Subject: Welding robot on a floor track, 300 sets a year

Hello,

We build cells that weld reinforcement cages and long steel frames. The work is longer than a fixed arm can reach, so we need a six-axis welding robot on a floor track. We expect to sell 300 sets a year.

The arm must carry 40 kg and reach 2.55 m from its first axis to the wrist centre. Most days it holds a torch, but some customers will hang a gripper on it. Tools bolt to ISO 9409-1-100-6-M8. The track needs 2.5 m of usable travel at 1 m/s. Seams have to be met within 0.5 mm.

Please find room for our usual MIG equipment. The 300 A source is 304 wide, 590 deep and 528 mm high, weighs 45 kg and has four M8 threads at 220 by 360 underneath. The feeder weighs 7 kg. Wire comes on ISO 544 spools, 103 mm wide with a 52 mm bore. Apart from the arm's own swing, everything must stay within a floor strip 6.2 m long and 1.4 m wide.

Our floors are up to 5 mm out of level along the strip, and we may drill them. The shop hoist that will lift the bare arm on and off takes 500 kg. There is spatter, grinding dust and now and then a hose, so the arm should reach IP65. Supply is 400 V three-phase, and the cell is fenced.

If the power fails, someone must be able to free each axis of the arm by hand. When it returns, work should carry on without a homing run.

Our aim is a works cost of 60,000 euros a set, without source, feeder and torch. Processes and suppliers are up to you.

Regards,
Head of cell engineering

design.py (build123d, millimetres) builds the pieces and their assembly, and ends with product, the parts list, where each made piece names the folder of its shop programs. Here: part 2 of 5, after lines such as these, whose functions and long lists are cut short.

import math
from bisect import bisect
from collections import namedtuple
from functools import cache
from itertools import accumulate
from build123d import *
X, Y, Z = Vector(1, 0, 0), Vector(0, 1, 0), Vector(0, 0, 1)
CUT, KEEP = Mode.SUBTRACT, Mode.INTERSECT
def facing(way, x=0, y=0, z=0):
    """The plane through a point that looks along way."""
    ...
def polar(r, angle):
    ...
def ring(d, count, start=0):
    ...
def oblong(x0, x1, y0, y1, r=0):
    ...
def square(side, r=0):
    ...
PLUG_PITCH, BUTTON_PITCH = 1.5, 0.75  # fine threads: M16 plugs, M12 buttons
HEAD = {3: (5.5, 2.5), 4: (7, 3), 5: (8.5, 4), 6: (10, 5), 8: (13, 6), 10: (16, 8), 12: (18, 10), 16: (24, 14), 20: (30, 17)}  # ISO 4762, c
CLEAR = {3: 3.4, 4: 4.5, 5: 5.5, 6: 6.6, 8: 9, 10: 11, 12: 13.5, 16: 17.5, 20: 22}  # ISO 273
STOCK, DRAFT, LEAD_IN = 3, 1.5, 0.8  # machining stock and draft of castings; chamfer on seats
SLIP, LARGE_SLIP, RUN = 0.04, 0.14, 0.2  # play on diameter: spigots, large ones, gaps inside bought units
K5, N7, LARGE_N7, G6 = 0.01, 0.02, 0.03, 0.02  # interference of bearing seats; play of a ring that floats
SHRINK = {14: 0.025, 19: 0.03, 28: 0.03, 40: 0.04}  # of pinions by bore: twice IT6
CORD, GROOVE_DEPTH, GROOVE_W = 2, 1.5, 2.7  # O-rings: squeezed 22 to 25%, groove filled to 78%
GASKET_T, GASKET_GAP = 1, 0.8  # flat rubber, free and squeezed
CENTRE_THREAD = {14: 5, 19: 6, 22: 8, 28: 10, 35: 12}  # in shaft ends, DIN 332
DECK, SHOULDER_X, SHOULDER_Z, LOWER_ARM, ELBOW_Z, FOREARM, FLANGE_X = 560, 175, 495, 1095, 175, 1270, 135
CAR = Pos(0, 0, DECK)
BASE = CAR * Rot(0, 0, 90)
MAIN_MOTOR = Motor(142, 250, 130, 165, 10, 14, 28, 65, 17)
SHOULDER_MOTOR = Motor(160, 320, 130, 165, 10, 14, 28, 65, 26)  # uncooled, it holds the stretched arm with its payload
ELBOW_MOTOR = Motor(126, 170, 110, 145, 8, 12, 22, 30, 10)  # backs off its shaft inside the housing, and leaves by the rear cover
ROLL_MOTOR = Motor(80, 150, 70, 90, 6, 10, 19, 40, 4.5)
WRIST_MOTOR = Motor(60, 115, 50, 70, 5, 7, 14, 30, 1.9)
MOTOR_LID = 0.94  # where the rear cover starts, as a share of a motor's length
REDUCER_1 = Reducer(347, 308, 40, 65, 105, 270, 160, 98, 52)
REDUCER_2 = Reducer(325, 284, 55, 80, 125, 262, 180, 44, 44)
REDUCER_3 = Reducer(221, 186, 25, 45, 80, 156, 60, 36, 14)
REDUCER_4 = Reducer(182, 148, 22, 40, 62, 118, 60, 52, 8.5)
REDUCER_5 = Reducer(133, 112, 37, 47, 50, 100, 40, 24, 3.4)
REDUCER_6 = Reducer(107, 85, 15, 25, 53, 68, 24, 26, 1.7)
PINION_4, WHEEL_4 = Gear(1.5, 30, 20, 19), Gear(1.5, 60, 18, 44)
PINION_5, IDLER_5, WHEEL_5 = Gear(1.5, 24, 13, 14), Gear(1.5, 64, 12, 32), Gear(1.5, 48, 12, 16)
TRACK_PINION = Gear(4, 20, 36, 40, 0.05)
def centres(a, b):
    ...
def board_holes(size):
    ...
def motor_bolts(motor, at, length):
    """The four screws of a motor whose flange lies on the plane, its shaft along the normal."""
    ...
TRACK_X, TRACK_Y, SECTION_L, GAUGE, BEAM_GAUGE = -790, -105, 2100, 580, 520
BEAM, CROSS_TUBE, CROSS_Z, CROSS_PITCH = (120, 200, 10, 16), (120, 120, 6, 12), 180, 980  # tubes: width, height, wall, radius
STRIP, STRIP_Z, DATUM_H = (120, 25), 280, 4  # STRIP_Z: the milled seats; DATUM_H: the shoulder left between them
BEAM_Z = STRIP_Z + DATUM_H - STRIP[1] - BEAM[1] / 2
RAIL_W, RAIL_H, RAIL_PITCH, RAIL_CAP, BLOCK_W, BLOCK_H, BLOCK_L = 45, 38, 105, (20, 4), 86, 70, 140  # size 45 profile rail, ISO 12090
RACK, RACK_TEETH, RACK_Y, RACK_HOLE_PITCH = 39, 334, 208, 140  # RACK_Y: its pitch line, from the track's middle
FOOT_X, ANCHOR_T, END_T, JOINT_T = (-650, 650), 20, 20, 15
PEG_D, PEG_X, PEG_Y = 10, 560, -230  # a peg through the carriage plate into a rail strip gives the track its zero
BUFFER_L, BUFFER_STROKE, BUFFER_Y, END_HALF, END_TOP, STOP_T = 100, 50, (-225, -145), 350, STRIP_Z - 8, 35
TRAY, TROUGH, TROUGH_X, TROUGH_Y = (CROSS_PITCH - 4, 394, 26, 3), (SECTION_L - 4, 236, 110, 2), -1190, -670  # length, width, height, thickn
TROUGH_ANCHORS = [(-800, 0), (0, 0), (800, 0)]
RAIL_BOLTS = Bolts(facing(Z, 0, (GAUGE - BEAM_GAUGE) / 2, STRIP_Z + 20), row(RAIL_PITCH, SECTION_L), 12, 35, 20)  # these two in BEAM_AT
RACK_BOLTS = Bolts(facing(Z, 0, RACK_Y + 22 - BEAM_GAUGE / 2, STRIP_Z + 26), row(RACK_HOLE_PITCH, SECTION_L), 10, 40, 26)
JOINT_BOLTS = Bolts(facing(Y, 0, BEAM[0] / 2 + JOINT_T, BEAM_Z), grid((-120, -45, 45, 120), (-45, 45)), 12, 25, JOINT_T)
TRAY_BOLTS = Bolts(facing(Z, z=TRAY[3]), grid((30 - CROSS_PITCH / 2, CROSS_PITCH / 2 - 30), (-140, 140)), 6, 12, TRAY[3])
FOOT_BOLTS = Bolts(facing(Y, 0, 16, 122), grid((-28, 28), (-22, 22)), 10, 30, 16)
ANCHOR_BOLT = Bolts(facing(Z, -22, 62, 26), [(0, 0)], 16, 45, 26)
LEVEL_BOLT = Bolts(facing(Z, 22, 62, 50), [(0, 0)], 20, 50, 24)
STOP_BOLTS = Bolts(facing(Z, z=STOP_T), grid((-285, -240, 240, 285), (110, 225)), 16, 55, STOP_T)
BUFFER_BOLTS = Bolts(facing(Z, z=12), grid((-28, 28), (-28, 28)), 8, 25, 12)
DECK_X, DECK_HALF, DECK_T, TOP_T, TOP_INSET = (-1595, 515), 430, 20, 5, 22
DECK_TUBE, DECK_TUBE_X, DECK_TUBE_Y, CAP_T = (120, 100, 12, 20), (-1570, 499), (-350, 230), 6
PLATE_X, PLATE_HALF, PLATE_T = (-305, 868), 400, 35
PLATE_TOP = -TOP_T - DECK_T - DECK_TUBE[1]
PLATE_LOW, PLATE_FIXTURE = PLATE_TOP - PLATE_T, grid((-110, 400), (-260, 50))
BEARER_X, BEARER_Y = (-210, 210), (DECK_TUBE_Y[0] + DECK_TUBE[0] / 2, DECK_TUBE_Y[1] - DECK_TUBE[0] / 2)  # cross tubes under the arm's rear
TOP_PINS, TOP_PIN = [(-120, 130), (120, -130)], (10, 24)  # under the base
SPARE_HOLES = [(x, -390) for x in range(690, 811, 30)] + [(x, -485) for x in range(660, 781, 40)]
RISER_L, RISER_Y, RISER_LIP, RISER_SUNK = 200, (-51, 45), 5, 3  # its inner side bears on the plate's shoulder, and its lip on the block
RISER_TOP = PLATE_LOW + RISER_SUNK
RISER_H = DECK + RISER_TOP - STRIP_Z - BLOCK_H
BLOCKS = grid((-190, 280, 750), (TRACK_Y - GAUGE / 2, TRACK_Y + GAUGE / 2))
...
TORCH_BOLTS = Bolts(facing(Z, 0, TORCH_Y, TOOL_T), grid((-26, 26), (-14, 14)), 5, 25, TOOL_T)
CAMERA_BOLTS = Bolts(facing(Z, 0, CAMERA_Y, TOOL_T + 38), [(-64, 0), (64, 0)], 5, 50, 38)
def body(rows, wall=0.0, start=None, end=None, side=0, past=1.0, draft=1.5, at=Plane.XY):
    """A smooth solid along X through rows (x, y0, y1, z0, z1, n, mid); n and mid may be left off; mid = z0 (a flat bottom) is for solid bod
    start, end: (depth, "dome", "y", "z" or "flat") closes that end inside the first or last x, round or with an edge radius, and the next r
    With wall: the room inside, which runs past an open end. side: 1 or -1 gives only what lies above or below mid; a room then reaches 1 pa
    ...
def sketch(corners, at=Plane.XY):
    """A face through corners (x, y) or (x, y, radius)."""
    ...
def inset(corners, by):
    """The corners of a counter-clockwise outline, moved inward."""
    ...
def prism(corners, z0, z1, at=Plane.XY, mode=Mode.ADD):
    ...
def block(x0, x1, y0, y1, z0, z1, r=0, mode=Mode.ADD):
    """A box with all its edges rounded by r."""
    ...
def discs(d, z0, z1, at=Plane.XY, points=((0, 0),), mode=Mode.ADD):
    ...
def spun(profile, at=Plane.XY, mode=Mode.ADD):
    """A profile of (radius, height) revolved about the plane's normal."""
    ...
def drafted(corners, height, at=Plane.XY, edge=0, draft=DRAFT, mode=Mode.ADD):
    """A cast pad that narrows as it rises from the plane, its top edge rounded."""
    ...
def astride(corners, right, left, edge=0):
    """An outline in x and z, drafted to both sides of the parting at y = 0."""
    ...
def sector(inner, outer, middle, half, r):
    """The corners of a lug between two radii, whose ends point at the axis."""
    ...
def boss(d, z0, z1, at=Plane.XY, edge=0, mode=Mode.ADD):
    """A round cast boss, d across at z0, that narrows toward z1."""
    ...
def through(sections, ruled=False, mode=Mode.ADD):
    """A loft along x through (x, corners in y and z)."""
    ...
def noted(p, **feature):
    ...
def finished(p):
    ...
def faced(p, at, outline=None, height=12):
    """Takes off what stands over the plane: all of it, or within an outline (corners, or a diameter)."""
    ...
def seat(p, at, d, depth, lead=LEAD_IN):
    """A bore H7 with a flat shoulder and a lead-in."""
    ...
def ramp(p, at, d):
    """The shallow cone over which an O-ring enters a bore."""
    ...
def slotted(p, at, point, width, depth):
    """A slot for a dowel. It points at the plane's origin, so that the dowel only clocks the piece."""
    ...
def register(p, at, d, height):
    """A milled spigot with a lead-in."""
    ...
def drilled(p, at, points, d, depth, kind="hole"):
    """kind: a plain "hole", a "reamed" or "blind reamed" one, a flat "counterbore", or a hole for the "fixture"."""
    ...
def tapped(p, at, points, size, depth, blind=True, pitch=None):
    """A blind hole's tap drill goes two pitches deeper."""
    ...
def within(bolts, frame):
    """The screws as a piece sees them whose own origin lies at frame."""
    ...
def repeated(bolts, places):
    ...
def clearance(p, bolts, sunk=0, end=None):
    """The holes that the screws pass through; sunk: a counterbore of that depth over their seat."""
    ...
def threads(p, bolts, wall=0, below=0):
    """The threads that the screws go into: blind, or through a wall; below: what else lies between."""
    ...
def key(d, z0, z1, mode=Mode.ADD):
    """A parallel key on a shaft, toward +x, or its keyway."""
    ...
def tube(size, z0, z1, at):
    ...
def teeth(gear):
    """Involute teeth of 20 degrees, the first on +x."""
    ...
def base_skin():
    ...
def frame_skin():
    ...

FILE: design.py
@cache
def lower_arm_skin():
    with BuildPart() as p:
        add(body(ARM_ROWS, start=(104, "dome"), end=(92, "z"), at=ARM_PLANE))
        boss(358, -60, HUB_2_Y + 2, facing(Y), mode=CUT)  # clears the reducer and the damper
        boss(REDUCER_2.body + 4, ARM_PARTING, HUB_2_Y + STOCK, facing(Y))
        boss(REDUCER_2.body + 4, ARM_PARTING, ARM_PARTING - 8, facing(Y), 5)
        boss(176, ARM_PARTING + 5, HUB_3_Y + STOCK, facing(Y, z=LOWER_ARM))
        drafted(sector(148, 188, -90, DAMPER_2.lug, 5), 47, facing(Y, y=HUB_2_Y - 5), 3)  # these two meet the dampers
        drafted(sector(95, 132, 90, DAMPER_3.lug, 4), 26, HUB_3_AT.offset(-11), 2)
        discs(32, 130, 146, facing(X, y=ARM_PARTING))  # where the gate is cut off
        for x, z in POCKETS:
            boss(POCKET_D - 3, -250, HUB_3_BOLTS.seat.origin.Y - STOCK, facing(Y, x, 0, LOWER_ARM + z), 3, CUT)
        for z in CLAMP_Z:
            boss(36, -235, CLAMP_Y - STOCK, facing(Y, CLAMP_X, 0, z), 2)
            boss(26, -235, CLAMP_Y - STOCK, facing(Y, -45, 0, z), 2)
    return p.part


def roll_section(half, top, bottom, chamfer, r, heel=None):
    """Round the forearm's axis: eight sides, with a ridge at the parting."""
    right = [(half - (heel or chamfer), bottom + 3, r), (half, bottom + (heel or chamfer), r), (half, top - chamfer, r), (half - chamfer, top - 3, r)]
    return [(0, bottom), *right, (0, top), *((-y, z, r) for y, z, r in right[::-1])]


def motor_section(right, left, top, bottom, chamfer, r):
    """Round the motor of axis 3."""
    return [(0, bottom), (left - chamfer, bottom + 4, r), (left, bottom + chamfer, r), (left, top - chamfer / 2, r), (left - chamfer / 2, top - 4, r),
            (0, top), (right, top - 4, r / 2), (right, bottom + chamfer, r), (right + chamfer / 2, bottom + 3, r)]


ROLL_SECTIONS = [(SEAM_X - 2, roll_section(120, 296, 20, 62, 45)), (60, roll_section(121, 297, 30, 66, 70)), (250, roll_section(119, 294, 56, 68, 98)),
                 (NOSE_X + STOCK, roll_section(88, 264, 86, 51, 80))]
MOTOR_SECTIONS = [(SEAM_X - 2, motor_section(-104, 200, 92, -170, 70, 24)), (10, motor_section(-104, 200, 94, -160, 70, 30)),
                  (85, motor_section(-104, 190, 96, -124, 62, 36)), (150, motor_section(-96, 130, 110, -50, 50, 34)), (225, motor_section(-60, 66, 150, 66, 30, 20))]
COVER_ROLL = [(SEAM_X + STOCK, ROLL_SECTIONS[0][1]), (-212, roll_section(108, 250, 30, 36, 16, 62)), (-252, roll_section(99, 140, 36, 12, 8, 60))]
COVER_HEEL = [(SEAM_X + STOCK, oblong(-102, 102, 18, 110, 16)), (-212, oblong(-100, 100, 27, 107, 16)), (-252, oblong(-97, 97, 33, 104, 16))]
COVER_MOTOR = [(SEAM_X + STOCK, MOTOR_SECTIONS[0][1]), (-172, motor_section(-102, 197, 48, -160, 66, 22)), (-182, motor_section(-95, 189, 36, -151, 62, 20))]
COVER_SPOTS = [COVER_BOLTS.seat.location * Pos(*spot) * Rot(0, 0, out) for spot, out in zip(COVER_BOLTS.points, (0, 0, 0, -90, -90, 180, 180, 90))]
COVER_NOTCHES = [Plane(at * Pos(0, 0, 130) * Rot(180, 0, 0)) for at in COVER_SPOTS]


@cache
def elbow_skin():
    with BuildPart() as p:
        through(ROLL_SECTIONS, True)
        through(MOTOR_SECTIONS, True)
        boss(238, -60, HUB_3_Y + REDUCER_3.back - STOCK, facing(Y), 2)
        for x in {x for x, _ in SHELF_PADS}:
            astride(oblong(x - 18, x + 18, 262, PAD_Z + 4, 6), 58, 58, 3)
        boss(40, 100, SHELF_Y[1] - BAR[0] - INSULATOR_L, facing(Y, POST_X, 0, POST_BOLT.seat.origin.Z), 2)
    return p.part


@cache
def elbow_cover_skin():
    with BuildPart() as p:
        through(COVER_ROLL, True)
        through(COVER_HEEL, True)
        through(COVER_MOTOR, True)
        for at in COVER_NOTCHES:
            drafted(oblong(-13, 60, -13, 13, 11), 128, at, mode=CUT)
    return p.part


@cache
def forearm_skin():
    with BuildPart() as p:
        nose, end = NOSE_X - FOREARM - TUBE_X, WRIST_X - TUBE_X
        spun([(0, -STOCK), (56, -STOCK), (56, nose - 52), (63, nose - 42), (63, nose - 1), (78, nose), (77, nose + 30, 60), (60, nose + 230, 900), (54, end - 160, 900),
              (53, end - 17), (NECK_R + STOCK, end - 16), (NECK_R + STOCK, end + 4 + STOCK), (0, end + 4 + STOCK)])
    return p.part


@cache
def wrist_skin(y0=CABLE_FACE - STOCK, y1=GEAR_FACE + STOCK):
    """The wrist's body, or a cover on either side of it."""
    with BuildPart() as p:
        add(body(WRIST_ROWS, end=(82, "z"), at=WRIST_PLANE))
        block(-400, 200, y0, y1, -200, 200, mode=KEEP)
    return p.part


@cache
def tilt_skin():
    with BuildPart() as p:
        spun([(0, 20), (46, 20), (54.5, 50, 30), (54.5, TILT_NOSE + STOCK), (0, TILT_NOSE + STOCK)], facing(X))
        for way in (Y, -Y):
            boss(116, 0, TILT_HALF + STOCK, facing(way), 5)
        astride(oblong(-82, 40, -42, 42, 16), 50, 42, 10)
    return p.part


@cache
def base_room():
    with BuildPart() as p:
        r = BASE_R - BASE_WALL
        block(-270, -148, -158, 158, 12, 176, 12)
        discs(386, 100, 200, mode=CUT)
        spun([(0, -40), (r - 2, -40), (r, -STOCK), (r - 5, BASE_ROOF - STOCK - 6, 20), (170, BASE_ROOF - STOCK, 30), (32, BASE_ROOF - STOCK), (30, 185), (0, 185)])
        for angle in FEET:
            prism(oblong(192, 300, -52, 52, 24), -STOCK, 200, Plane.XY.rotated((0, 0, angle)), CUT)
        prism(oblong(-138, 138, 26, 168, 16), NECK_X - 30, -250, facing(X))
        add(Solid.make_loft([sketch(oblong(NECK_X - x, NECK_X - 2, -y, y), facing(Z, z=z)).outer_wire() for x, y, z in ((52, 148, -STOCK), (46, 142, 172))], True))
        discs(36, 156, 190, facing(Z, LEVER_X), mode=CUT)
        discs(34, 148, 190, points=LEVER_STOPS, mode=CUT)
        discs(26, 156, 190, points=LIFTING_EYES, mode=CUT)
    return p.part


@cache
def frame_room():
    with BuildPart() as p:
        r = REDUCER_1.body / 2 - STOCK
        prism([(-136, 289, 8), (44, 289, 12), (44, 341, 12), (-98, 341, 36)], 92, 206, facing(-Y))
        spun([(0, 280), (160, 280), (142, 312), (0, 312)], mode=CUT)
        spun([(0, 165), (r, 170), (r, 267), (134, 275), (134, GEAR_ROOF, 6), (38, GEAR_ROOF), (38, 330), (0, 330)])
        spun([(0, 263), (38, 263, 4), (38, 322), (50, 326), (50, 375), (0, 377)], facing(Z, MOTOR_1_X))
        prism([(-48, 318, 8), (46, 318, 8), (46, 346), (-8, 425, 8), (-48, 425, 8)], -70, 20, facing(-Y))
        block(-46, 43, -130, 10, 313, 343, 6)
        boss(52, -16, 49, MOTOR_MOUTH)
        r = REDUCER_2.body / 2 - STOCK
        spun([(0, -80), (r - 2, -80), (r, DRUM_Y), (r, 0), (166, 6, 4), (165, 44, 26), (110, 84, 10), (52, 84), (50, 150), (0, 150)], AXIS_2)
    return p.part


@cache
def lower_arm_room():
    with BuildPart() as p:
        add(body([(-70, -100, 100, -242, -128, (4, 2.1), ARM_PARTING), *ARM_ROWS[1:]], ARM_WALL, start=(70, "dome"), end=(92, "z"), at=ARM_PLANE))
        discs(200, -150, -120, facing(Y, z=LOWER_ARM), mode=CUT)
        discs(POCKET_D + 34, 130, 250, facing(-Y, z=LOWER_ARM), [(1.15 * x, 1.15 * z) for x, z in POCKETS], CUT)
        boss(40, -160, -90, facing(Y, z=LOWER_ARM))
        discs(380, -135, -60, facing(Y), mode=CUT)
        discs(264, -141, -134, facing(Y), mode=CUT)
        for z in CLAMP_Z:
            discs(28, -260, -228, facing(Y, CLAMP_X, 0, z), mode=CUT)
        for cap in CAPS:
            discs(CAP_D + 16, -CAP_DEPTH - 5, 20, cap, mode=CUT)
            boss(CAP_D - 2 * STOCK, -25, 40, cap)
        boss(REDUCER_2.pilot - 40, -160, -70, facing(Y, z=10))
    return p.part


@cache
def elbow_room():
    with BuildPart() as p:
        through([(x, inset(corners, ELBOW_WALL + 5 * (x > 50))) for x, corners in MOTOR_SECTIONS], True)
        discs(240, -120, -58, facing(Y), mode=CUT)
        wall = OUTPUT_4_X - REDUCER_4.front - STOCK
        spun([(0, wall), (108, wall), (108, 78), (116, 110), (114, 300), (0, 300)], facing(X, z=ELBOW_Z), CUT)
        prism(inset(ROLL_SECTIONS[0][1], ELBOW_WALL + 1), SEAM_X - 2, wall, facing(X))
        discs(220, -120, -66, facing(Y), mode=CUT)
        discs(RELIEF_D + 2 * ELBOW_WALL, -120, RELIEF_Y + ELBOW_WALL, facing(Y), mode=CUT)
        for at in COVER_SPOTS:
            prism(oblong(-COVER_RIB / 2, 2 * COVER_RIB, -COVER_RIB / 2, COVER_RIB / 2, COVER_RIB / 2), -42, 0, Plane(at), CUT)
        spun([(0, 0), (71, 0), (71, 48), (100, 50, 6), (100, 80), (108, 112), (107, 246, 20), (92, 280, 6), (68, 282), (68, NOSE_X + STOCK), (100, NOSE_X + STOCK), (100, NOSE_X + 45), (0, NOSE_X + 48)], facing(X, z=ELBOW_Z))
        prism([(-110, -40, 8), (110, -40, 8), (110, 110, 104), (-110, 110, 104)], 51, 150, facing(X, z=ELBOW_Z))
        boss(REDUCER_3.body - 2 * STOCK, -50, -150, facing(Y))
    return p.part


@cache
def forearm_room():
    with BuildPart() as p:
        nose, end = NOSE_X - FOREARM - TUBE_X, WRIST_X - TUBE_X
        spun([(0, -51), (22, -50), (22, 32), (46, 38), (47, nose), (52, nose + 10), (66, nose + 36), (52, nose + 230, 900), (46, end - 160, 900), (42, end - 20), (42, end + 55), (0, end + 57)])
    return p.part


@cache
def wrist_room():
    with BuildPart() as p:
        astride([(-165, -118, 6), (112, -118, 6), (112, 118, 6), (-165, 118, 6), (-130, 62, 20), (-101, 38, 10), (-101, -38, 10), (-130, -62, 20)], FORK, FORK)
        block(-258, -150, -54, 68, -60, 60, 24)
        spun([(0, WRIST_X - 47), (42, WRIST_X - 45), (42, -230), (0, -230)], facing(X))
        spun([(0, -40), (41, -40, 6), (41, GEAR_FACE + STOCK), (40, 130), (0, 130)], facing(Y, MOTOR_5_X))
        boss(58, -30, -115, facing(Y, -172))
        boss(REDUCER_5.body - 2 * STOCK, 50, 130, facing(Y))
    return p.part


@cache
def tilt_room():
    with BuildPart() as p:
        block(-72, 40, -38.5, 33, -33, 33, 9)
        spun([(0, 24), (40.5, 24), (40.5, TILT_NOSE + 70), (0, TILT_NOSE + 72)], facing(X))
    return p.part


@cache
def elbow_cover_room():
    with BuildPart() as p:
        for sections in (COVER_ROLL, COVER_HEEL, COVER_MOTOR):
            through([(x + COVER_WALL * (x < SEAM_X), inset(corners, COVER_WALL)) for x, corners in sections], True)
        for at in COVER_NOTCHES:
            drafted(oblong(-18, 65, -18, 18, 16), 160, at, mode=CUT)
    return p.part


def gear_cover_skin():
    return wrist_skin(GEAR_FACE - 2, 200)


@cache
def gear_cover_room():
    with BuildPart() as p:
        at = facing(Y, y=GEAR_FACE - 2)
        drafted(oblong(-208, 69, -69, 69, 68), 19, at, 2)
        drafted(oblong(-240, -170, -40, 40, 16), 17, at, 4)
        drafted(oblong(-212, 48, -54, 54, 48), 34, at, 5)
        drafted(oblong(-184, 0, -30, 30, 24), 36.5, at, 2)
        for x, y in GEAR_COVER_BOLTS.points:
            boss(19, 130, 80, facing(Y, x, 0, y), mode=CUT)
    return p.part


def cable_cover_skin():
    return wrist_skin(-200, CABLE_FACE + 2)


@cache
def cable_cover_room():
    with BuildPart() as p:
        at = facing(-Y, y=CABLE_FACE + 2)
        drafted(oblong(-226, 0, -36, 36, 30), 17, at, 6)
        boss(COIL_ROOM, 0, 16.5, at, 6)
    return p.part


@cache
def box_skin():
    with BuildPart() as p:
        drafted(oblong(-BOX_HALF[0], BOX_HALF[0], -BOX_HALF[1], BOX_HALF[1], 18), BOX_DEPTH + 4, facing(Z, z=-2), 6)
    return p.part


@cache
def box_room():
    with BuildPart() as p:
        w, h = (half - BOX_WALL for half in BOX_HALF)
        half = [(w - 19, -h, 5), (w - 19, 19 - h, 9), (w, 19 - h, 5), (w, h - 19, 5), (w - 19, h - 19, 9), (w - 19, h, 5)]
        drafted(half + [(-x, -y, r) for x, y, r in half], BOX_DEPTH - BOX_WALL + 2, facing(Z, z=-2))
        for x, y in BOARD_BOLTS.points:
            boss(8, BOX_DEPTH - 4, BOARD_Z, facing(Z, x, -y), mode=CUT)
    return p.part


@cache
def foot_skin():
    with BuildPart() as p:
        floor = facing(Z, z=-STOCK)
        drafted(oblong(-73, 73, -5.5, 110, 8), ANCHOR_BOLT.grip + 2 * STOCK, floor, 3)
        drafted(oblong(-72, 72, -5, 22, 8), 178, floor, 3, 1)
        for x in (-62, 62):
            add(Solid.make_loft([sketch(oblong(x - w, x + w, 5, reach, 3), facing(Z, z=z)).outer_wire() for w, reach, z in ((8, 106, 22), (5, 24, 170))], True))
    return p.part


@cache
def stand_skin():
    with BuildPart() as p:
        drafted([(-146, -4.5, 8), (146, -4.5, 8), (46, 282, 44), (-46, 282, 44)], STAND_DEPTH + 3, facing(Z, z=-STAND_DEPTH - 5), 5)
        boss(70, -4, STOCK, facing(Z, 0, SPINDLE_Z))
    return p.part


@cache
def stand_room():
    with BuildPart() as p:
        drafted([(-130, 10, 6), (130, 10, 6), (40, 274, 38), (-40, 274, 38)], STAND_DEPTH - 5, facing(Z, z=-STAND_DEPTH - 5), 3)
        boss(44, -8, -16, facing(Z, 0, SPINDLE_Z - 2), mode=CUT)
        for corners in ([(12, 34, 7), (104, 34, 7), (48, 186, 7), (12, 186, 7)], [(-104, 34, 7), (-12, 34, 7), (-12, 186, 7), (-48, 186, 7)]):
            drafted(corners, 28, facing(Z, z=-13), draft=3)
    return p.part


@cache
def casting(skin, room):
    return skin() - room()


# ---------------------------------------------------------------- the arm's castings, machined


def make_base():
    with BuildPart() as p:
        add(casting(base_skin, base_room))
        drilled(p, facing(Z, z=BASE_TOP - 7), BASE_FIXTURE, 9, 22, "fixture")
        faced(p, facing(-Z))
        faced(p, OUTPUT_1_BOLTS.seat, 276)
        clearance(p, OUTPUT_1_BOLTS)
        threads(p, PIPE_BOLTS)
        for x, y in SLEEVES:
            seat(p, facing(-Z, x, y), SLEEVE_D, 10)
        tapped(p, facing(-Z, CLAMP_AT.origin.X), [(0, 0)], 8, CLAMP_AT.origin.Z, False)
        faced(p, REDUCER_1_AT, REDUCER_1.output + 24)
        seat(p, REDUCER_1_AT, REDUCER_1.pilot, 5)
        seat(p, REDUCER_1_AT.offset(-5), PIPE_D, BASE_TOP - BASE_ROOF)
        clearance(p, BASE_BOLTS, STOCK)
        faced(p, LEVER_BOLT.seat.offset(-LEVER_BOLT.grip - 3), 40)
        threads(p, LEVER_BOLT, below=3)
        tapped(p, facing(Z, z=NECK_TOP), LIFTING_EYES, 12, 22)
        drilled(p, facing(Z, z=NECK_TOP), LEVER_STOPS, LEVER_DOWEL[0] - PIN_TIGHT, PIN_SEAT, "reamed")
        faced(p, BOX)
        for bolts in (BOX_BOLTS, EARTH_BOLT):
            threads(p, within(bolts, BOX.location.inverse()))
    return finished(p)


@cache
def make_connection_box():
    with BuildPart() as p:
        add(casting(box_skin, box_room))
        faced(p, BOX_RIM)
        faced(p, BOX_BOLTS.seat)
        clearance(p, BOX_BOLTS)
        for size, at in SOCKETS.items():
            faced(p, facing(Z, *at, BOX_DEPTH - BOX_WALL - 1), oblong(-size.cut_out / 2, size.cut_out / 2, -CONNECTOR_W.cut_out / 2, CONNECTOR_W.cut_out / 2, 6))
            threads(p, PLUG_BOLTS[size], BOX_WALL)
        tapped(p, BOX_BOLTS.seat, BUTTONS, 12, BOX_WALL, False, BUTTON_PITCH)
        tapped(p, BOX_BOLTS.seat, [SIGNAL_PLUG, TRACK_PLUG], 16, BOX_WALL, False, PLUG_PITCH)
        threads(p, BOARD_BOLTS)
    return finished(p)


def make_turning_frame():
    with BuildPart() as p:
        add(casting(frame_skin, frame_room))
        drilled(p, facing(Z, z=SKIRT_TOP), FRAME_FIXTURE, 9, 108, "fixture")
        faced(p, facing(-Z, z=SKIRT_Z))
        seat(p, facing(-Z, z=SKIRT_Z), REDUCER_1.body, 42)
        seat(p, facing(-Z, z=GEAR_ROOF), 85, 8)
        threads(p, CASE_1_BOLTS)
        drilled(p, facing(-Z, z=SKIRT_Z), [(PIN_R, 0)], STOP_PIN[0] - PIN_TIGHT, PIN_SEAT, "reamed")
        drum = CASE_2_BOLTS.seat.offset(-CASE_2_BOLTS.grip)
        faced(p, drum, REDUCER_2.flange + 5)
        seat(p, drum, REDUCER_2.body, 40)
        threads(p, CASE_2_BOLTS)
        faced(p, AXIS_2.offset(MOTOR_2_Y), 206)
        seat(p, AXIS_2.offset(MOTOR_2_Y), SHOULDER_MOTOR.spigot, 6)
        threads(p, MOTOR_2_BOLTS)
        faced(p, facing(Z, MOTOR_1_X, 0, MOTOR_1_Z), oblong(-110, 74, -74, 74, 11), 24)
        seat(p, facing(Z, MOTOR_1_X, 0, MOTOR_1_Z), MAIN_MOTOR.spigot, 6)
        threads(p, MOTOR_1_BOLTS)
        drilled(p, DUCT_MOUTH.offset(6), [(0, 0)], MOUTH_D, 28)
        drilled(p, facing(-Y, 8, -18, 632), [(0, 0)], 22, 36)
        for at in FRAME_CLAMPS:
            tapped(p, at, [(0, 0)], 8, 18)
        for at, wall in zip(FRAME_PLUGS, (36, 58)):
            tapped(p, at.offset(3), [(0, 0)], 16, 16, pitch=PLUG_PITCH)
            drilled(p, at, [(0, 0)], 10, wall)
        tapped(p, DRAIN_AT.offset(1), [(0, 0)], 16, 19, False, PLUG_PITCH)
    return finished(p)


def make_lower_arm():
    with BuildPart() as p:
        add(casting(lower_arm_skin, lower_arm_room))
        for at, reducer, d in ((facing(Y, y=HUB_2_Y), REDUCER_2, 292), (HUB_3_AT, REDUCER_3, 182)):
            faced(p, at, d)
            seat(p, at, reducer.pilot, 5)
        for cap in CAPS[::-1]:
            faced(p, cap, CAP_D + 3, 14)
            seat(p, cap, CAP_D, CAP_DEPTH, 0)
        faced(p, HUB_2_BOLTS.seat, [(-156, 58), (-156, -156, 150), (156, -156, 150), (156, 58), (98, 58, 11), (128, -107, 105), (-128, -107, 105), (-98, 58, 11)], 60)
        clearance(p, HUB_2_BOLTS)
        clearance(p, HIDDEN_2_BOLTS)
        for x, z in POCKETS:
            faced(p, facing(-Y, x, HUB_3_BOLTS.seat.origin.Y, LOWER_ARM + z), POCKET_D, 62)
        clearance(p, HUB_3_BOLTS)
        drilled(p, HUB_3_AT, HUB_3_PINS, HUB_PIN[0] - LARGE_N7, HUB_PIN[1] / 2, "blind reamed")
        for at in ARM_CLAMPS:
            faced(p, at, 40)
            tapped(p, at, [(0, 0)], 8, 18)
        drilled(p, facing(-Y, y=CLAMP_Y - STOCK), ARM_FIXTURE, 9, 50, "fixture")  # plugged afterwards
        drilled(p, facing(Y, y=-85), [(x, -z) for x, z in ARM_FIXTURE[1:-1]], 9, 50, "fixture")
        for mouth in ARM_MOUTHS:
            drilled(p, mouth.offset(3), [(0, 0)], MOUTH_D, 20)
    return finished(p)


def make_elbow_housing():
    with BuildPart() as p:
        add(casting(elbow_skin, elbow_room))
        faced(p, facing(-X, SEAM_X))
        threads(p, COVER_BOLTS)
        faced(p, facing(-Y, y=RELIEF_Y), RELIEF_D)  # clears the damper and the lower arm's lug
        for bolts, reducer, height, depth, lead in ((CASE_4_BOLTS, REDUCER_4, 8, 32, 0), (CASE_3_BOLTS, REDUCER_3, 42, 52, LEAD_IN)):
            faced(p, bolts.seat.offset(-bolts.grip), reducer.flange + 3, height)
            seat(p, bolts.seat.offset(-bolts.grip), reducer.body, depth, lead)
            threads(p, bolts)
        ramp(p, CASE_4_BOLTS.seat.offset(-CASE_4_BOLTS.grip), REDUCER_4.body)
        faced(p, facing(X, NOSE_X))
        seat(p, facing(X, NOSE_X, 0, ELBOW_Z), NOSE_BEARING[1] - LARGE_N7, NOSE_BEARING[2] + NOSE_SEAL[2] + 3)
        faced(p, facing(Z, z=PAD_Z))
        threads(p, SHELF_BOLTS)
        threads(p, POST_BOLT)
        drilled(p, ELBOW_MOUTH.offset(3), [(0, 0)], MOUTH_D, 24)
    return finished(p)


@cache
def make_elbow_cover():
    with BuildPart() as p:
        add(casting(elbow_cover_skin, elbow_cover_room))
        faced(p, ELBOW_RIM)
        clearance(p, COVER_BOLTS, 2)
    return finished(p)


def make_forearm():
    with BuildPart() as p:
        add(casting(forearm_skin, forearm_room))
        for profile, away in zip(FOREARM_ENDS, (-20, 20)):
            spun([*profile, (100, profile[-1][1]), (100, profile[2][1] + away), (profile[0][0], profile[2][1] + away)], mode=CUT)
        threads(p, within(OUTPUT_4_BOLTS, facing(X, OUTPUT_4_X, 0, ELBOW_Z)))
        clearance(p, within(NECK_BOLTS, FOREARM_AT))
    return finished(p)


def make_wrist_body():
    with BuildPart() as p:
        add(casting(wrist_skin, wrist_room))
        faced(p, facing(Y, y=GEAR_FACE))
        seat(p, facing(Y, y=GEAR_FACE), REDUCER_5.body, GEAR_FACE - FORK + 2)
        seat(p, IDLER_AT, 14, 5)
        for bolts in (CASE_5_BOLTS, PLATE_5_BOLTS, GEAR_COVER_BOLTS, IDLER_BOLT):
            threads(p, bolts)
        floor = TRUNNION_BOLTS.seat.offset(-TRUNNION_BOLTS.grip)
        cheek = -floor.origin.Y - FORK
        faced(p, facing(-Y, y=CABLE_FACE))
        faced(p, floor, TRUNNION_FLANGE + 1)
        seat(p, floor, TRUNNION_D, cheek + 2)
        threads(p, TRUNNION_BOLTS, cheek)
        threads(p, CABLE_COVER_BOLTS)
        faced(p, facing(-X, WRIST_X))
        seat(p, facing(-X, WRIST_X), NECK_SPIGOT, 5)
        threads(p, NECK_BOLTS)
    return finished(p)

@cache
def make_gear_cover():
    with BuildPart() as p:
        add(casting(gear_cover_skin, gear_cover_room))
        faced(p, GEAR_RIM)
        clearance(p, GEAR_COVER_BOLTS, 16)
        tapped(p, PORTS_5_AT.offset(1), PORTS_5, PORT_M, 7, False)
    return finished(p)


@cache
def make_cable_cover():
    with BuildPart() as p:
        add(casting(cable_cover_skin, cable_cover_room))
        faced(p, CABLE_RIM)
        clearance(p, CABLE_COVER_BOLTS, 20)
    return finished(p)


def make_tilting_housing():
    with BuildPart() as p:
        add(casting(tilt_skin, tilt_room))
        faced(p, REDUCER_5_AT)
        seat(p, REDUCER_5_AT, REDUCER_5.pilot, 5)
        threads(p, OUTPUT_5_BOLTS)
        faced(p, facing(-Y, y=-TILT_HALF))
        seat(p, facing(-Y, y=-TILT_HALF), TILT_BEARING[1] - N7, TILT_BEARING[2])
        faced(p, facing(-Y, y=-38), TILT_BEARING[1] - 6)
        faced(p, facing(X, TILT_NOSE))
        seat(p, facing(X, TILT_NOSE), REDUCER_6.body, 30)
        threads(p, CASE_6_BOLTS)
    return finished(p)


def make_gear_case():
    with BuildPart() as p:
        apart, back = centres(PINION_4, WHEEL_4), facing(Z, z=GEAR_CASE_T)
        prism(GEAR_CASE_OUTLINE, 0, GEAR_CASE_T)
        register(p, facing(-Z), REAR_SEAT[REDUCER_4] - SLIP, REAR_SPIGOT)
        faced(p, facing(-Z, z=33), 102, 33 + REAR_SPIGOT)
        tapped(p, back, PORTS_4, PORT_M, GEAR_CASE_T - 33, False)
        seat(p, back, 40, 7)
        faced(p, facing(Z, z=32), 33)
        seat(p, facing(Z, 0, apart, GEAR_CASE_T), ROLL_MOTOR.spigot, 5)
        faced(p, facing(Z, 0, apart, 7), 53, 40)
        clearance(p, within(GEAR_CASE_BOLTS, GEAR_CASE_AT))
        threads(p, within(MOTOR_4_BOLTS, GEAR_CASE_AT))
        threads(p, within(JUNCTION_BOLTS, GEAR_CASE_AT))
    return finished(p)




def stepped(steps, side):
    """Half the outline of (diameter, from, to) steps, with lead-ins; side is 1 for a shaft and -1 for a bore."""
    out, c = [], 0.5
    for k, (d, z0, z1) in enumerate(steps):
        first, last = (not 0 <= j < len(steps) or side * (d - steps[j][0]) > 1.5 for j in (k - 1, k + 1))
        out += [(d / 2 - side * c, z0), (d / 2, z0 + c)] if first else [(d / 2, z0)]
        out += [(d / 2, z1 - c), (d / 2 - side * c, z1)] if last else [(d / 2, z1)]
    return out


def turned(p, outside, inside=()):
    shaft, bore = stepped(outside, 1), stepped(inside, -1)
    spun(shaft + (bore[::-1] or [(0, shaft[-1][1]), (0, shaft[0][1])]))
    noted(p, kind="turned", outside=shaft, inside=bore)


def make_gear(gear):
    """Keyed. Pinions are pressed on at 160 C against an anvil under their shaft, so that no force goes through a bearing; wheels slip on cold
    and are screwed down. The idler takes a ball bearing against a lip."""
    flange = WHEEL_FLANGES.get(gear)
    with BuildPart() as p:
        if gear is IDLER_5:
            bore = [(gear.bore - N7, 0, IDLER_BEARING[2]), (28, IDLER_BEARING[2], gear.width)]
        elif flange:
            bore = [(gear.bore, 0, flange.bolts.grip), (flange.d, flange.bolts.grip, gear.width)]
        else:
            bore = [(gear.bore - SHRINK[gear.bore], 0, gear.width)]
        extrude(teeth(gear), gear.width, dir=Z)
        spun([(0, 0), *stepped(bore, -1), (0, gear.width)], mode=CUT)
        if gear is not IDLER_5:
            key(gear.bore, 0, gear.width, CUT)
        noted(p, kind="gear", bore=bore)
        if flange:
            clearance(p, flange.bolts)
    return finished(p)


def make_cable_pipe():
    with BuildPart() as p:
        length = PIPE_TOP - BASE_ROOF
        turned(p, [(104, -6, 0), (PIPE_D - SLIP, 0, length)], [(60, -6, length)])
        clearance(p, within(PIPE_BOLTS, facing(Z, z=BASE_ROOF)))
    return finished(p)


def make_motor_adapter(milled=True):
    with BuildPart() as p:
        turned(p, [(REAR_SEAT[REDUCER_3] - SLIP, -REAR_SPIGOT, 0), (REDUCER_3.body - 1, 0, ADAPTER_T)], [(ELBOW_MOTOR.spigot, -REAR_SPIGOT, ADAPTER_T)])
        if milled:
            faced(p, facing(Z, z=ADAPTER_STEP), oblong(-90, 90, -108, -ELBOW_MOTOR.side / 2))  # clears the gear case of axis 4
            for bolts in (ADAPTER_BOLTS, STEP_BOLT):
                clearance(p, within(bolts, ADAPTER_AT))
            threads(p, within(MOTOR_3_BOLTS, ADAPTER_AT))
            tapped(p, facing(Z, z=ADAPTER_T), PORTS_3, PORT_M, ADAPTER_T + REAR_SPIGOT, False)
    return finished(p)


def make_motor_plate():
    """The play in its screw holes sets the pinion's backlash."""
    with BuildPart() as p:
        turned(p, [(106, 0, PLATE_5_BOLTS.grip)], [(WRIST_MOTOR.spigot, 0, PLATE_5_BOLTS.grip)])
        clearance(p, within(PLATE_5_BOLTS, MOTOR_5_AT))
        tapped(p, facing(Z, z=PLATE_5_BOLTS.grip), MOTOR_5_BOLTS.points, MOTOR_5_BOLTS.size, PLATE_5_BOLTS.grip, False)
    return finished(p)


def make_idler_stud():
    with BuildPart() as p:
        rise = GEARS_5_Y - GEAR_FACE
        turned(p, [(14 - SLIP, -4, 0), (24, 0, rise - 3), (16, rise - 3, rise), (IDLER_BEARING[0] + K5, rise, rise + IDLER_BEARING[2])], [(CLEAR[6], -4, rise + IDLER_BEARING[2])])
    return finished(p)


def make_trunnion():
    """It slides in its bearing, and has two threads to jack it out."""
    with BuildPart() as p:
        flange, cheek, end = TRUNNION_BOLTS.grip, -TRUNNION_AT.origin.Y - TILT_HALF - FLOAT, -TRUNNION_AT.origin.Y - TILT_HALF + TILT_BEARING[2]
        turned(p, [(TRUNNION_FLANGE, 0, flange), (TRUNNION_D - SLIP, flange, cheek), (TILT_BEARING[0] - G6, cheek, end)], [(TRUNNION_BORE, 0, end)])
        clearance(p, within(TRUNNION_BOLTS, TRUNNION_AT))
        tapped(p, facing(-Z), ring(2 * math.hypot(*TRUNNION_BOLTS.points[0]), 2), TRUNNION_BOLTS.size, flange, False)
    return finished(p)


def make_cable_drum():
    """Bonded on motor 6's plug, it turns with axis 5. The coil's inner end is tied to its rim, and the cores pass through the gap."""
    with BuildPart() as p:
        bore, r = (PLUG_6_D + RUN) / 2, COIL_DRUM / 2
        spun([(bore, -11), (15, -11), (15, -6.5), (r, -6.5), (r, 5.5), (r - 3, 5.5), (r - 3, -4), (bore, -4)])
        prism([(0, 0), polar(2 * r, 15), polar(2 * r, 80)], -4, 6, mode=CUT)
    return p.part


def make_tool_flange():
    with BuildPart() as p:
        turned(p, [(80, -FLANGE_T, -14), (FLANGE_D, -14, 0)], [(REDUCER_6.pilot, -FLANGE_T, -6), (FLANGE_PILOT, -6, 0)])
        clearance(p, FLANGE_BOLTS, 7)
        threads(p, TOOL_BOLTS, 14)
        drilled(p, Plane.XY, TOOL_PIN, 8, 14, "reamed")
    return finished(p)


def make_guide_sleeve():
    with BuildPart() as p:
        turned(p, [(SLEEVE_D - SLIP, 0, TOP_T + 9.8)], [(17, 0, TOP_T + 9.8)])
    return finished(p)


def make_lever_bush():
    with BuildPart() as p:
        turned(p, [(19.9, 0, LEVER_T + LEVER_PLAY), (30, LEVER_T + LEVER_PLAY, LEVER_BOLT.grip)], [(12.5, 0, LEVER_BOLT.grip)])
    return finished(p)


def make_insulator():
    with BuildPart() as p:
        turned(p, [(26, 0, INSULATOR_L)], [(CLEAR[8], 0, INSULATOR_L)])
    return finished(p)


def make_insulating_bush():
    with BuildPart() as p:
        turned(p, [(BUSH_D - 0.4, 1 - BAR[0], 0), (17, 0, BUSH_T)], [(8.5, 1 - BAR[0], BUSH_T)])
    return finished(p)


def make_pinion_guard(notched=True):
    """One bore centres the gearbox and carries the bearing next to the pinion. The skirt keeps fingers out; the rack passes through its notch."""
    with BuildPart() as p:
        skirt = PINION_BEARING_Z + PLATE_T - 3
        turned(p, [(108, -GUARD_L, -GUARD_BOLTS.grip), (138, -GUARD_BOLTS.grip, 0), (PINION_HOLE - LARGE_SLIP, 0, GUARD_SPIGOT)], [(96, -GUARD_L, skirt), (PINION_BEARING[1] + G6, skirt, GUARD_SPIGOT)])
        if notched:
            faced(p, facing(-Z, z=48 - GUARD_L), oblong(-62, 62, -68, -30), 50)
            clearance(p, GUARD_BOLTS)
    return finished(p)


def make_reel_spindle():
    """For the 52 bore of a wire spool, ISO 544."""
    with BuildPart() as p:
        turned(p, [(96, 0, SPINDLE_FLANGE), (50, SPINDLE_FLANGE, SPINDLE_END)])
        threads(p, within(SPINDLE_BOLT, facing(Z, 0, SPINDLE_Z)))
        threads(p, COLLAR_BOLT)
    return finished(p)


def make_reel_collar():
    """A spool lifts it 3 off the spindle's end; the spring then presses the spool on the flange with 90 N, and brakes it."""
    with BuildPart() as p:
        start = SPINDLE_FLANGE + SPOOL_W - 3
        turned(p, [(64, start, COLLAR_END)], [(50.3, start, SPINDLE_END), (CLEAR[12], SPINDLE_END, SPRING_Z), (WASHER_12[1] + 2, SPRING_Z, COLLAR_END)])
    return finished(p)


def make_drag_spring():
    return make_ring(DRAG_SPRING["outer"] - 2 * DRAG_SPRING["wire"], DRAG_SPRING["outer"], 0, DRAG_SPRING["fitted_length"])


# ---------------------------------------------------------------- plates, sheets and sections


def plate(p, corners, z0, z1, windows=()):
    """Cut from sheet; windows: (diameter, points)."""
    prism(corners, z0, z1)
    for d, points in windows:
        discs(d, z0, z1, points=points, mode=CUT)
    noted(p, kind="plate", corners=corners, z=z0, thickness=z1 - z0, windows=windows)


def spots(bolts):
    """Clearance holes for upright screws, as a window of a plate."""
    return CLEAR[bolts.size], [tuple(bolts.seat.from_local_coords(point))[:2] for point in bolts.points]


def make_gasket(cover, rim):
    """Cut to the rim of its cover."""
    face = max((face for face in cover.faces().filter_by(rim) if abs(rim.to_local_coords(face.center()).Z) < 0.01), key=lambda face: face.area)
    with BuildPart() as p:
        extrude(rim.offset((GASKET_T - GASKET_GAP) / 2).location.inverse() * face, GASKET_T, dir=Z)
    return p.part


def make_channel(size, holes, wall_holes=()):
    """Sheet with both long edges folded up."""
    length, width, height, t = size
    with BuildPart() as p:
        w, r = width / 2, 1.5 * t
        prism([(-w, height), (-w, 0, r + t), (w, 0, r + t), (w, height), (w - t, height), (w - t, t, r), (t - w, t, r), (t - w, height)], -length / 2, length / 2, facing(X))
        discs(7, 0, t, points=holes, mode=CUT)
        if wall_holes:
            discs(7, -w, w, facing(-Y), wall_holes, CUT)
    return p.part


def make_track_cover():
    return make_channel(TRAY, TRAY_BOLTS.points)


def make_chain_trough():
    return make_channel(TROUGH, TROUGH_ANCHORS, TROUGH_HOLES)


def make_track_beam():
    with BuildPart() as p:
        tube(BEAM, -SECTION_L / 2, SECTION_L / 2, facing(X))
        threads(p, within(repeated(FOOT_BOLTS, [(x, 0) for x in FOOT_X]), Pos(0, -BEAM[0] / 2, BEAM_Z - ANCHOR_T)), BEAM[2])
        ends = [(x - math.copysign(SECTION_L / 2, x), z) for x, z in JOINT_BOLTS.points]
        threads(p, within(JOINT_BOLTS._replace(points=ends), Pos(0, 0, BEAM_Z)), BEAM[2])
    return finished(p)


def make_joining_plate():
    with BuildPart() as p:
        plate(p, oblong(-150, 150, -75, 75, 8), -JOINT_T, 0, [(CLEAR[JOINT_BOLTS.size], JOINT_BOLTS.points)])
    return finished(p)


def make_strip(rack):
    """Milled once its section is welded. Rail and rack are pushed against the two sides of the shoulder."""
    with BuildPart() as p:
        at, over, edge = Pos(0, 0, STRIP_Z), SECTION_L / 2 + 22, STRIP[0] / 2 + 4
        block(-SECTION_L / 2, SECTION_L / 2, -STRIP[0] / 2, STRIP[0] / 2, DATUM_H - STRIP[1], DATUM_H)
        faced(p, Plane.XY, oblong(-over, over, (GAUGE - RAIL_W - BEAM_GAUGE) / 2, edge))
        threads(p, within(RAIL_BOLTS, at), STRIP[1] - DATUM_H)
        if rack:
            faced(p, Plane.XY, oblong(-over, over, -edge, RACK_Y + RACK - TRACK_PINION.module - BEAM_GAUGE / 2))
            threads(p, within(RACK_BOLTS, at), STRIP[1] - DATUM_H)
        else:
            drilled(p, facing(Z, z=DATUM_H), [(0, -PEG_Y - BEAM_GAUGE / 2)], PEG_D, STRIP[1], "reamed")
    return finished(p)


def make_cross_tube():
    with BuildPart() as p:
        tube(CROSS_TUBE, (BEAM[0] - BEAM_GAUGE) / 2, (BEAM_GAUGE - BEAM[0]) / 2, facing(Y))
        tapped(p, facing(Z, z=CROSS_TUBE[1] / 2), [(x - math.copysign(CROSS_PITCH / 2, x), y) for x, y in TRAY_BOLTS.points], TRAY_BOLTS.size, CROSS_TUBE[2], False)
    return finished(p)


def make_end_plate():
    with BuildPart() as p:
        plate(p, oblong(-END_HALF, END_HALF, 50, END_TOP, 8), 0, END_T)
        threads(p, within(STOP_BOLTS, Pos(0, 0, -END_T)), END_T)
    return finished(p)


def make_buffer_bracket():
    """Its screws lie in line with the beams, whose walls take their pull. Its horn passes between the deck tubes."""
    with BuildPart() as p:
        near, far, top = BUFFER_Y[0] - 42, BUFFER_Y[1] + 42, BUFFER_Z + 42
        corners = [*oblong(-END_HALF, END_HALF, 60, END_TOP, 8)[:3], (0, END_TOP, 40), (far, top, 12), (near, top, 12), (near, END_TOP, 30), (-END_HALF, END_TOP, 8)]
        plate(p, corners, 0, STOP_T, [(53, [(y, BUFFER_Z) for y in BUFFER_Y])])
        clearance(p, STOP_BOLTS)
        for place in BUFFER_SEATS:
            threads(p, within(BUFFER_BOLTS, place.inverse()))
    return finished(p)


def make_track_foot():
    with BuildPart() as p:
        add(foot_skin())
        faced(p, facing(-Z))
        faced(p, facing(-Y))
        clearance(p, FOOT_BOLTS, 6)
        faced(p, facing(Z, 0, 62, ANCHOR_BOLT.grip), oblong(-40, 40, -18, 18, 12))
        clearance(p, ANCHOR_BOLT)
        threads(p, LEVEL_BOLT, ANCHOR_BOLT.grip)
    return finished(p)


def make_anchor_plate():
    with BuildPart() as p:
        plate(p, oblong(-125, 125, -10, 120, 8), -ANCHOR_T, 0, [(18, [(-100, 60), (100, 60)])])  # for M16 floor anchors
        threads(p, ANCHOR_BOLT, ANCHOR_T)
    return finished(p)


def make_carriage_plate():
    """The risers' seats, their shoulders and the bore for the drive are cut in one set-up."""
    with BuildPart() as p:
        drive = tuple(GEARBOX.origin)[:2]
        plate(p, oblong(*PLATE_X, TRACK_Y - PLATE_HALF, TRACK_Y + PLATE_HALF, 12), PLATE_LOW, PLATE_TOP, [(PINION_HOLE - 2 * STOCK, [drive])])
        drilled(p, facing(Z, z=PLATE_TOP), PLATE_FIXTURE, 9, PLATE_T, "fixture")
        for side in (-1, 1):
            edges = sorted(side * (GAUGE / 2 + y) for y in (RISER_Y[0], RISER_Y[1] + 2))
            faced(p, facing(-Z, 0, TRACK_Y, RISER_TOP), oblong(PLATE_X[0] - 22, PLATE_X[1] + 22, *edges))
        seat(p, facing(-Z, *drive, PLATE_LOW), PINION_HOLE, GUARD_SPIGOT + 1)
        clearance(p, repeated(TUBE_BOLTS, [(0, -y) for y in DECK_TUBE_Y]), RISER_SUNK)
        clearance(p, repeated(BEARER_BOLTS, [(x, 0) for x in BEARER_X]))
        threads(p, within(repeated(RISER_BOLTS, [(x, -y) for x, y in BLOCKS]), Pos(0, 0, -RISER_TOP)), PLATE_T - RISER_SUNK)
        drilled(p, facing(Z, z=PLATE_TOP), [(PEG_X, TRACK_Y + PEG_Y)], PEG_D, PLATE_T, "reamed")
        tapped(p, facing(Z, z=PLATE_TOP), SPARE_HOLES, 10, 16)
        threads(p, GEARBOX_BOLTS)
        threads(p, CHAIN_ARM_BOLTS)
        threads(p, within(GREASER_BOLTS, GREASER_AT.inverse()))
        threads(p, within(GUARD_BOLTS, GUARD_AT.location.inverse()))
        threads(p, within(GREASE_PLATE_BOLTS, GREASE_AT.location.inverse()))
    return finished(p)


def make_block_riser():
    """The six of a carriage are ground to one height."""
    with BuildPart() as p:
        block(-RISER_L / 2, RISER_L / 2, *RISER_Y, -RISER_H - RISER_LIP, 0)
        faced(p, facing(-Z, z=-RISER_H), oblong(-RISER_L / 2 - 22, RISER_L / 2 + 22, -RISER_Y[1] - 6, BLOCK_W / 2))
        clearance(p, BLOCK_BOLTS, RISER_H - BLOCK_BOLTS.grip)
        clearance(p, RISER_BOLTS)
    return finished(p)


def make_deck_bearer():
    with BuildPart() as p:
        tube(DECK_TUBE, *BEARER_Y, facing(Y))
        threads(p, within(BEARER_BOLTS, Pos(0, 0, PLATE_TOP + DECK_TUBE[1] / 2)), DECK_TUBE[2])
    return finished(p)


def make_wire_post():
    with BuildPart() as p:
        prism(square(POST_SIDE), 0, WIRE_Z + 20)
        threads(p, within(WIRE_POST_BOLT, POST_AT))
        tapped(p, INLET_AT, [(0, 0)], 12, POST_SIDE, False)
    return finished(p)


def make_deck_tube():
    with BuildPart() as p:
        tube(DECK_TUBE, *DECK_TUBE_X, facing(X))
        threads(p, within(TUBE_BOLTS, Pos(0, 0, PLATE_TOP + DECK_TUBE[1] / 2)), DECK_TUBE[2])
    return finished(p)


def make_tube_cap():
    with BuildPart() as p:
        w, h = DECK_TUBE[0] / 2 - 2, DECK_TUBE[1] / 2 - 2
        plate(p, oblong(-w, w, -h, h, DECK_TUBE[3] - 2), 0, CAP_T)
    return finished(p)


def make_deck():
    with BuildPart() as p:
        plate(p, oblong(*DECK_X, -DECK_HALF, DECK_HALF, 6), -TOP_T - DECK_T, -TOP_T)
        threads(p, TOP_BOLTS, DECK_T)
        threads(p, within(BASE_BOLTS, BASE.inverse() * CAR), DECK_T, TOP_T)
        for bolts in (STAND_BOLTS, WELDER_BOLTS, WIRE_POST_BOLT):
            clearance(p, bolts, end=DECK_T)
        drilled(p, facing(Z, z=-TOP_T), TOP_PINS, TOP_PIN[0] - LARGE_N7, DECK_T, "reamed")
    return finished(p)


def make_deck_top():
    with BuildPart() as p:
        x0, x1, half = DECK_X[0] + TOP_INSET, DECK_X[1] - TOP_INSET, DECK_HALF - TOP_INSET
        plate(p, oblong(x0, x1, -half, half, 6), -TOP_T, 0, [spots(TOP_BOLTS), spots(STAND_BOLTS), spots(WELDER_BOLTS), spots(WIRE_POST_BOLT), spots(within(BASE_BOLTS, BASE.inverse() * CAR))])
        for y in range(-315, 316, 70):
            rim = round(math.sqrt(max(BASE_R ** 2 - y ** 2, 0)))  # the grooves stop at the base, whose sole closes it below
            for ends in [(x0 - 8, -rim), (rim, x1 + 8)] if rim else [(x0 - 8, x1 + 8)]:
                faced(p, facing(Z, 0, y, -1), oblong(*ends, -3, 3, 3), 2)
        for x, y in SLEEVES:
            seat(p, facing(Z, -y, x), SLEEVE_D, TOP_T + 0.5, 0.5)
        drilled(p, Plane.XY, TOP_PINS[:1], TOP_PIN[0] + G6, TOP_T, "reamed")
        slotted(p, Plane.XY, TOP_PINS[1], TOP_PIN[0] + SLIP, TOP_T)
    return finished(p)


def make_chain_arm():
    with BuildPart() as p:
        plate(p, oblong(CHAIN_X - 40, CHAIN_X + 40, TROUGH_Y - 112, TRACK_Y - PLATE_HALF + 54, 6), PLATE_LOW - ARM_T, PLATE_LOW, [spots(CHAIN_ARM_BOLTS), spots(CHAIN_BOLTS)])
    return finished(p)


def make_grease_plate():
    with BuildPart() as p:
        plate(p, oblong(-55, 55, -32, 78, 6), 0, GREASE_T, [spots(GREASE_PLATE_BOLTS), spots(GREASE_BOLTS)])
    return finished(p)


def make_stop_lever():
    """The frame's pin trails it against a buffer, just past half a turn either way. A hard hit bends it, and it is replaced."""
    with BuildPart() as p:
        plate(p, oblong(-LEVER_HALF, LEVER_L, -LEVER_HALF, LEVER_HALF, LEVER_HALF - 1), 0, LEVER_T)
        drilled(p, facing(Z, z=LEVER_T), [(0, 0)], 20, LEVER_T, "reamed")
    return finished(p)


def make_reel_stand():
    with BuildPart() as p:
        add(casting(stand_skin, stand_room))
        faced(p, Plane.XY)
        faced(p, facing(-Z, z=-STAND_DEPTH))
        clearance(p, SPINDLE_BOLT, 2)
        faced(p, facing(-Y))
        tapped(p, facing(-Y, 0, 0, STAND_BOLTS.seat.origin.X - STAND.origin.X), [(y, 0) for _, y in STAND_BOLTS.points], STAND_BOLTS.size, 12, False)
    return finished(p)


def make_shelf_plate():
    with BuildPart() as p:
        plate(p, oblong(*SHELF_X, *SHELF_Y, 4), SHELF_TOP - SHELF_T, SHELF_TOP, [(BUSH_D, SHELF_PADS), (60, [SHELF_HOLE])])
        threads(p, FEEDER_BOLTS, SHELF_T)
        tapped(p, SHELF_CLAMP, [(0, 0)], 8, SHELF_T, False)
    return finished(p)


def make_shelf_rail():
    with BuildPart() as p:
        tube(BAR, *SHELF_X, facing(X))
    return finished(p)


def make_shelf_bar():
    """Solid, like the post, since screws clamp it."""
    with BuildPart() as p:
        prism(square(BAR[0]), SHELF_Y[0] + BAR[0], SHELF_Y[1] - BAR[0], facing(Y))
        drilled(p, facing(Z, z=BAR[1] / 2), [(0, y) for _, y in SHELF_PADS[:2]], BUSH_D, BAR[1])
    return finished(p)


def make_shelf_post():
    with BuildPart() as p:
        prism(square(BAR[0]), POST_LOW, SHELF_Z)
        drilled(p, facing(Y, 0, BAR[0] / 2, POST_BOLT.seat.origin.Z), [(0, 0)], BUSH_D, BAR[0])
    return finished(p)


def make_shelf_brace():
    with BuildPart() as p:
        tube(BAR, -40, BRACE_L + 40, facing(X))
        foot, head = (20 * math.tan(math.radians(a)) for a in (BRACE_ANGLE, BRACE_ANGLE - 90))
        prism([(-foot, -20), (BRACE_L - head, -20), (BRACE_L + head, 20), (foot, 20)], -20, 20, mode=KEEP)
    return finished(p)


def make_tool_plate():
    with BuildPart() as p:
        prism(TOOL_OUTLINE, 0, TOOL_T)
        clearance(p, TOOL_BOLTS, TOOL_T - TOOL_BOLTS.grip)
        clearance(p, TORCH_BOLTS)
        threads(p, CAMERA_BOLTS, TOOL_T)
        drilled(p, facing(Z, z=TOOL_T), TOOL_PIN, 8 - N7, TOOL_T, "reamed")
        seat(p, facing(-Z), FLANGE_PILOT, 5)
    return finished(p)


def make_pilot_ring():
    with BuildPart() as p:
        turned(p, [(FLANGE_PILOT - SLIP, -6, 4.8)], [(55, -6, 4.8)])
    return finished(p)


def make_board(board, holder=()):
    w, h = board[1]
    with BuildPart() as p:
        block(-w / 2, w / 2, -h / 2, h / 2, 0, BOARD_T)
        discs(3.2, 0, BOARD_T, points=board_holes((w, h)), mode=CUT)
        if holder:
            discs(2.6, 0, BOARD_T, points=holder, mode=CUT)
    return p.part


# ---------------------------------------------------------------- bought: servo motors, their insides


def make_ring(inner, outer, z0, z1):
    with BuildPart() as p:
        spun(oblong(inner / 2, outer / 2, z0, z1))
    return p.part


def make_o_ring(d, z):
    """d: through the middle of its cord."""
    with BuildPart() as p:
        with Locations((0, 0, z)):
            Torus(d / 2, CORD / 2)
    return p.part


def along(motor, *shares):
    return [-round(share * motor.length) for share in shares]


def socket(motor):
    """The mouth of its keyed hybrid socket: power, brake and resolver."""
    return Vector(motor.side / 2 + motor.side // 10, 0, *along(motor, 0.54 if motor is WRIST_MOTOR else 0.76))


def make_motor_housing(m):
    with BuildPart() as p:
        half, head, bore, shaft = m.side / 2, HEAD[m.screw][0] / 2, round(0.43 * m.side), m.shaft / 2
        notch, lid = m.circle / math.sqrt(8) - head - 0.5, along(m, MOTOR_LID)[0]
        corner = [(half, notch - head / 2), (half - head / 2, notch), (notch, notch, head), (notch, half - head / 2), (notch - head / 2, half)]
        fluted = [(*tuple(Vector(c[:2]).rotate(Axis.Z, 90 * k))[:2], *c[2:]) for k in range(4) for c in corner]
        prism(square(m.side), -m.flange, 0)
        discs(m.circle + 2 * head + 1, -m.flange, 0, mode=KEEP)
        prism(fluted, lid + 1, -m.flange)
        prism(fluted, -m.length, lid)
        discs(min(m.side, m.circle - 2 * head) - 3, lid, lid + 1)
        spun([(0, 0), *stepped([(m.spigot - SLIP, -1, 3)], 1)[1:], (0, 3)])
        mouth = socket(m)
        prism(square(max(m.side // 4, PLUG_6_D), 3), half - 1, mouth.X, facing(X, z=mouth.Z))
        if m is WRIST_MOTOR:
            tapped(p, facing(X, *mouth), [(0, 0)], SOCKET_THREAD[0], SOCKET_THREAD[1] + 2, False, SOCKET_THREAD[2])
        a, b, c, d, e = along(m, 0.04, 0.11, 0.61, 0.68, 0.97)
        spun([(0, 4), (shaft + 0.5, 4), (shaft + 0.5, a), (m.shaft, a), (m.shaft, b), (bore, b), (bore, c), (m.shaft, c), (m.shaft, d), (bore, d), (bore, e), (0, e)], mode=CUT)
        spun(oblong(m.spigot / 2 + 1, m.spigot / 2 + 1 + GROOVE_W, -GROOVE_DEPTH, 0), mode=CUT)
        clearance(p, motor_bolts(m, Plane.XY, 0))
        discs(m.side // 18, -m.length - 2, -m.length, points=[point for start in (-18, 18) for point in ring(0.92 * m.side, 4, start)])
    return finished(p)


def make_opened_motor(m, cover):
    """The housing without its rear cover, or that cover. With it off, the shaft's rear end stands on the anvil while the pinion goes on."""
    whole = make_motor_housing(m)
    with BuildPart() as p:
        add(whole)
        split(bisect_by=Plane.XY.offset(*along(m, MOTOR_LID)), keep=Keep.BOTTOM if cover else Keep.TOP)
        p.features = [] if cover else whole.features
    return finished(p)


def make_motor_o_ring(m):
    return make_o_ring(m.spigot + 2 + GROOVE_W, -GROOVE_DEPTH / 2)


def centre_hole(p, shaft, z):
    tapped(p, facing(Z, z=z), [(0, 0)], CENTRE_THREAD[shaft], 2 * CENTRE_THREAD[shaft] + 3)


def make_rotor(m):
    with BuildPart() as p:
        spun([(0, along(m, 0.95)[0]), *stepped([(m.shaft, along(m, 0.95)[0], m.reach)], 1), (0, m.reach)])
        discs(m.side // 2, *along(m, 0.54, 0.18))
        key(m.shaft, m.reach - 22, m.reach - 2)
        centre_hole(p, m.shaft, m.reach)
    return finished(p)

def make_stator(m):
    with BuildPart() as p:
        inner, outer, (a, b, c, d) = m.side // 2 / 2 + 0.8, round(0.43 * m.side), along(m, 0.13, 0.18, 0.54, 0.59)
        spun([(inner, b), (inner + 2, b), (inner + 2, a, 2), (outer - 3, a, 2), (outer - 3, b), (outer, b), (outer, c), (outer - 3, c), (outer - 3, d, 2), (inner + 2, d, 2), (inner + 2, c), (inner, c)])
    return p.part


def make_motor_bearing(m):
    return make_ring(m.shaft + 0.06, 2 * m.shaft, along(m, 0.06)[0], 0)


def make_brake(m):
    return make_ring(m.shaft + 1, round(0.8 * m.side), *along(m, 0.83, 0.68))


def make_resolver(m):
    return make_ring(m.shaft + 1, m.shaft + 24, *along(m, 0.97, 0.87))


# ---------------------------------------------------------------- bought: reducers, their insides


def spigot(d):
    return d - (LARGE_SLIP if d > 150 else SLIP)


def groove(r):
    """Where the O-ring's groove starts, on the spigot that enters the casting."""
    return r.front - 7 if r in (REDUCER_4, REDUCER_5) else r.back + 4


def make_reducer_o_ring(r):
    return make_o_ring(r.body - GROOVE_DEPTH, groove(r) + GROOVE_W / 2)


def make_rear_o_ring(r):
    return make_o_ring(REAR_SEAT[r] + GROOVE_DEPTH, r.length - 2 - GROOVE_W / 2)


def make_reducer_case(r, bolts, *tapped_for):
    with BuildPart() as p:
        inner = (r.output + RUN) / 2
        rear = [(WRIST_MOTOR.spigot / 2, r.length), (WRIST_MOTOR.spigot / 2, 38), (inner, 38)] if r is REDUCER_6 else [(inner, r.length)]
        spun([*stepped([(spigot(r.body), 3, r.front), (r.flange, r.front, r.back), (spigot(r.body), r.back, r.length)], 1), *rear, (inner, 3)])
        spun(oblong(spigot(r.body) / 2 - GROOVE_DEPTH, r.body / 2, groove(r), groove(r) + GROOVE_W), mode=CUT)
        clearance(p, bolts)
        for screwed_on in tapped_for:
            threads(p, screwed_on)
        if r in REAR_SEAT:
            seat(p, facing(Z, z=r.length), REAR_SEAT[r], REAR_SPIGOT + 1)
            discs(REAR_SEAT[r] + 2 * GROOVE_DEPTH, r.length - 2 - GROOVE_W, r.length - 2, mode=CUT)
        if r is REDUCER_1:
            tapped(p, DRAIN_1_AT.offset(1), [(0, 0)], 16, 20, False, PLUG_PITCH)
    return finished(p)


def output_end(r):
    return 36 if r is REDUCER_6 else r.length - (REAR_SPIGOT + 1 if r in REAR_SEAT else 2)


def races(r):
    """The main bearings' section, and where they start; the strain wave unit has one crossed-roller ring."""
    size = r.output // 20
    return (6, [16]) if r is REDUCER_6 else (size, [round(0.28 * r.length), output_end(r) - 2 * size - 4])
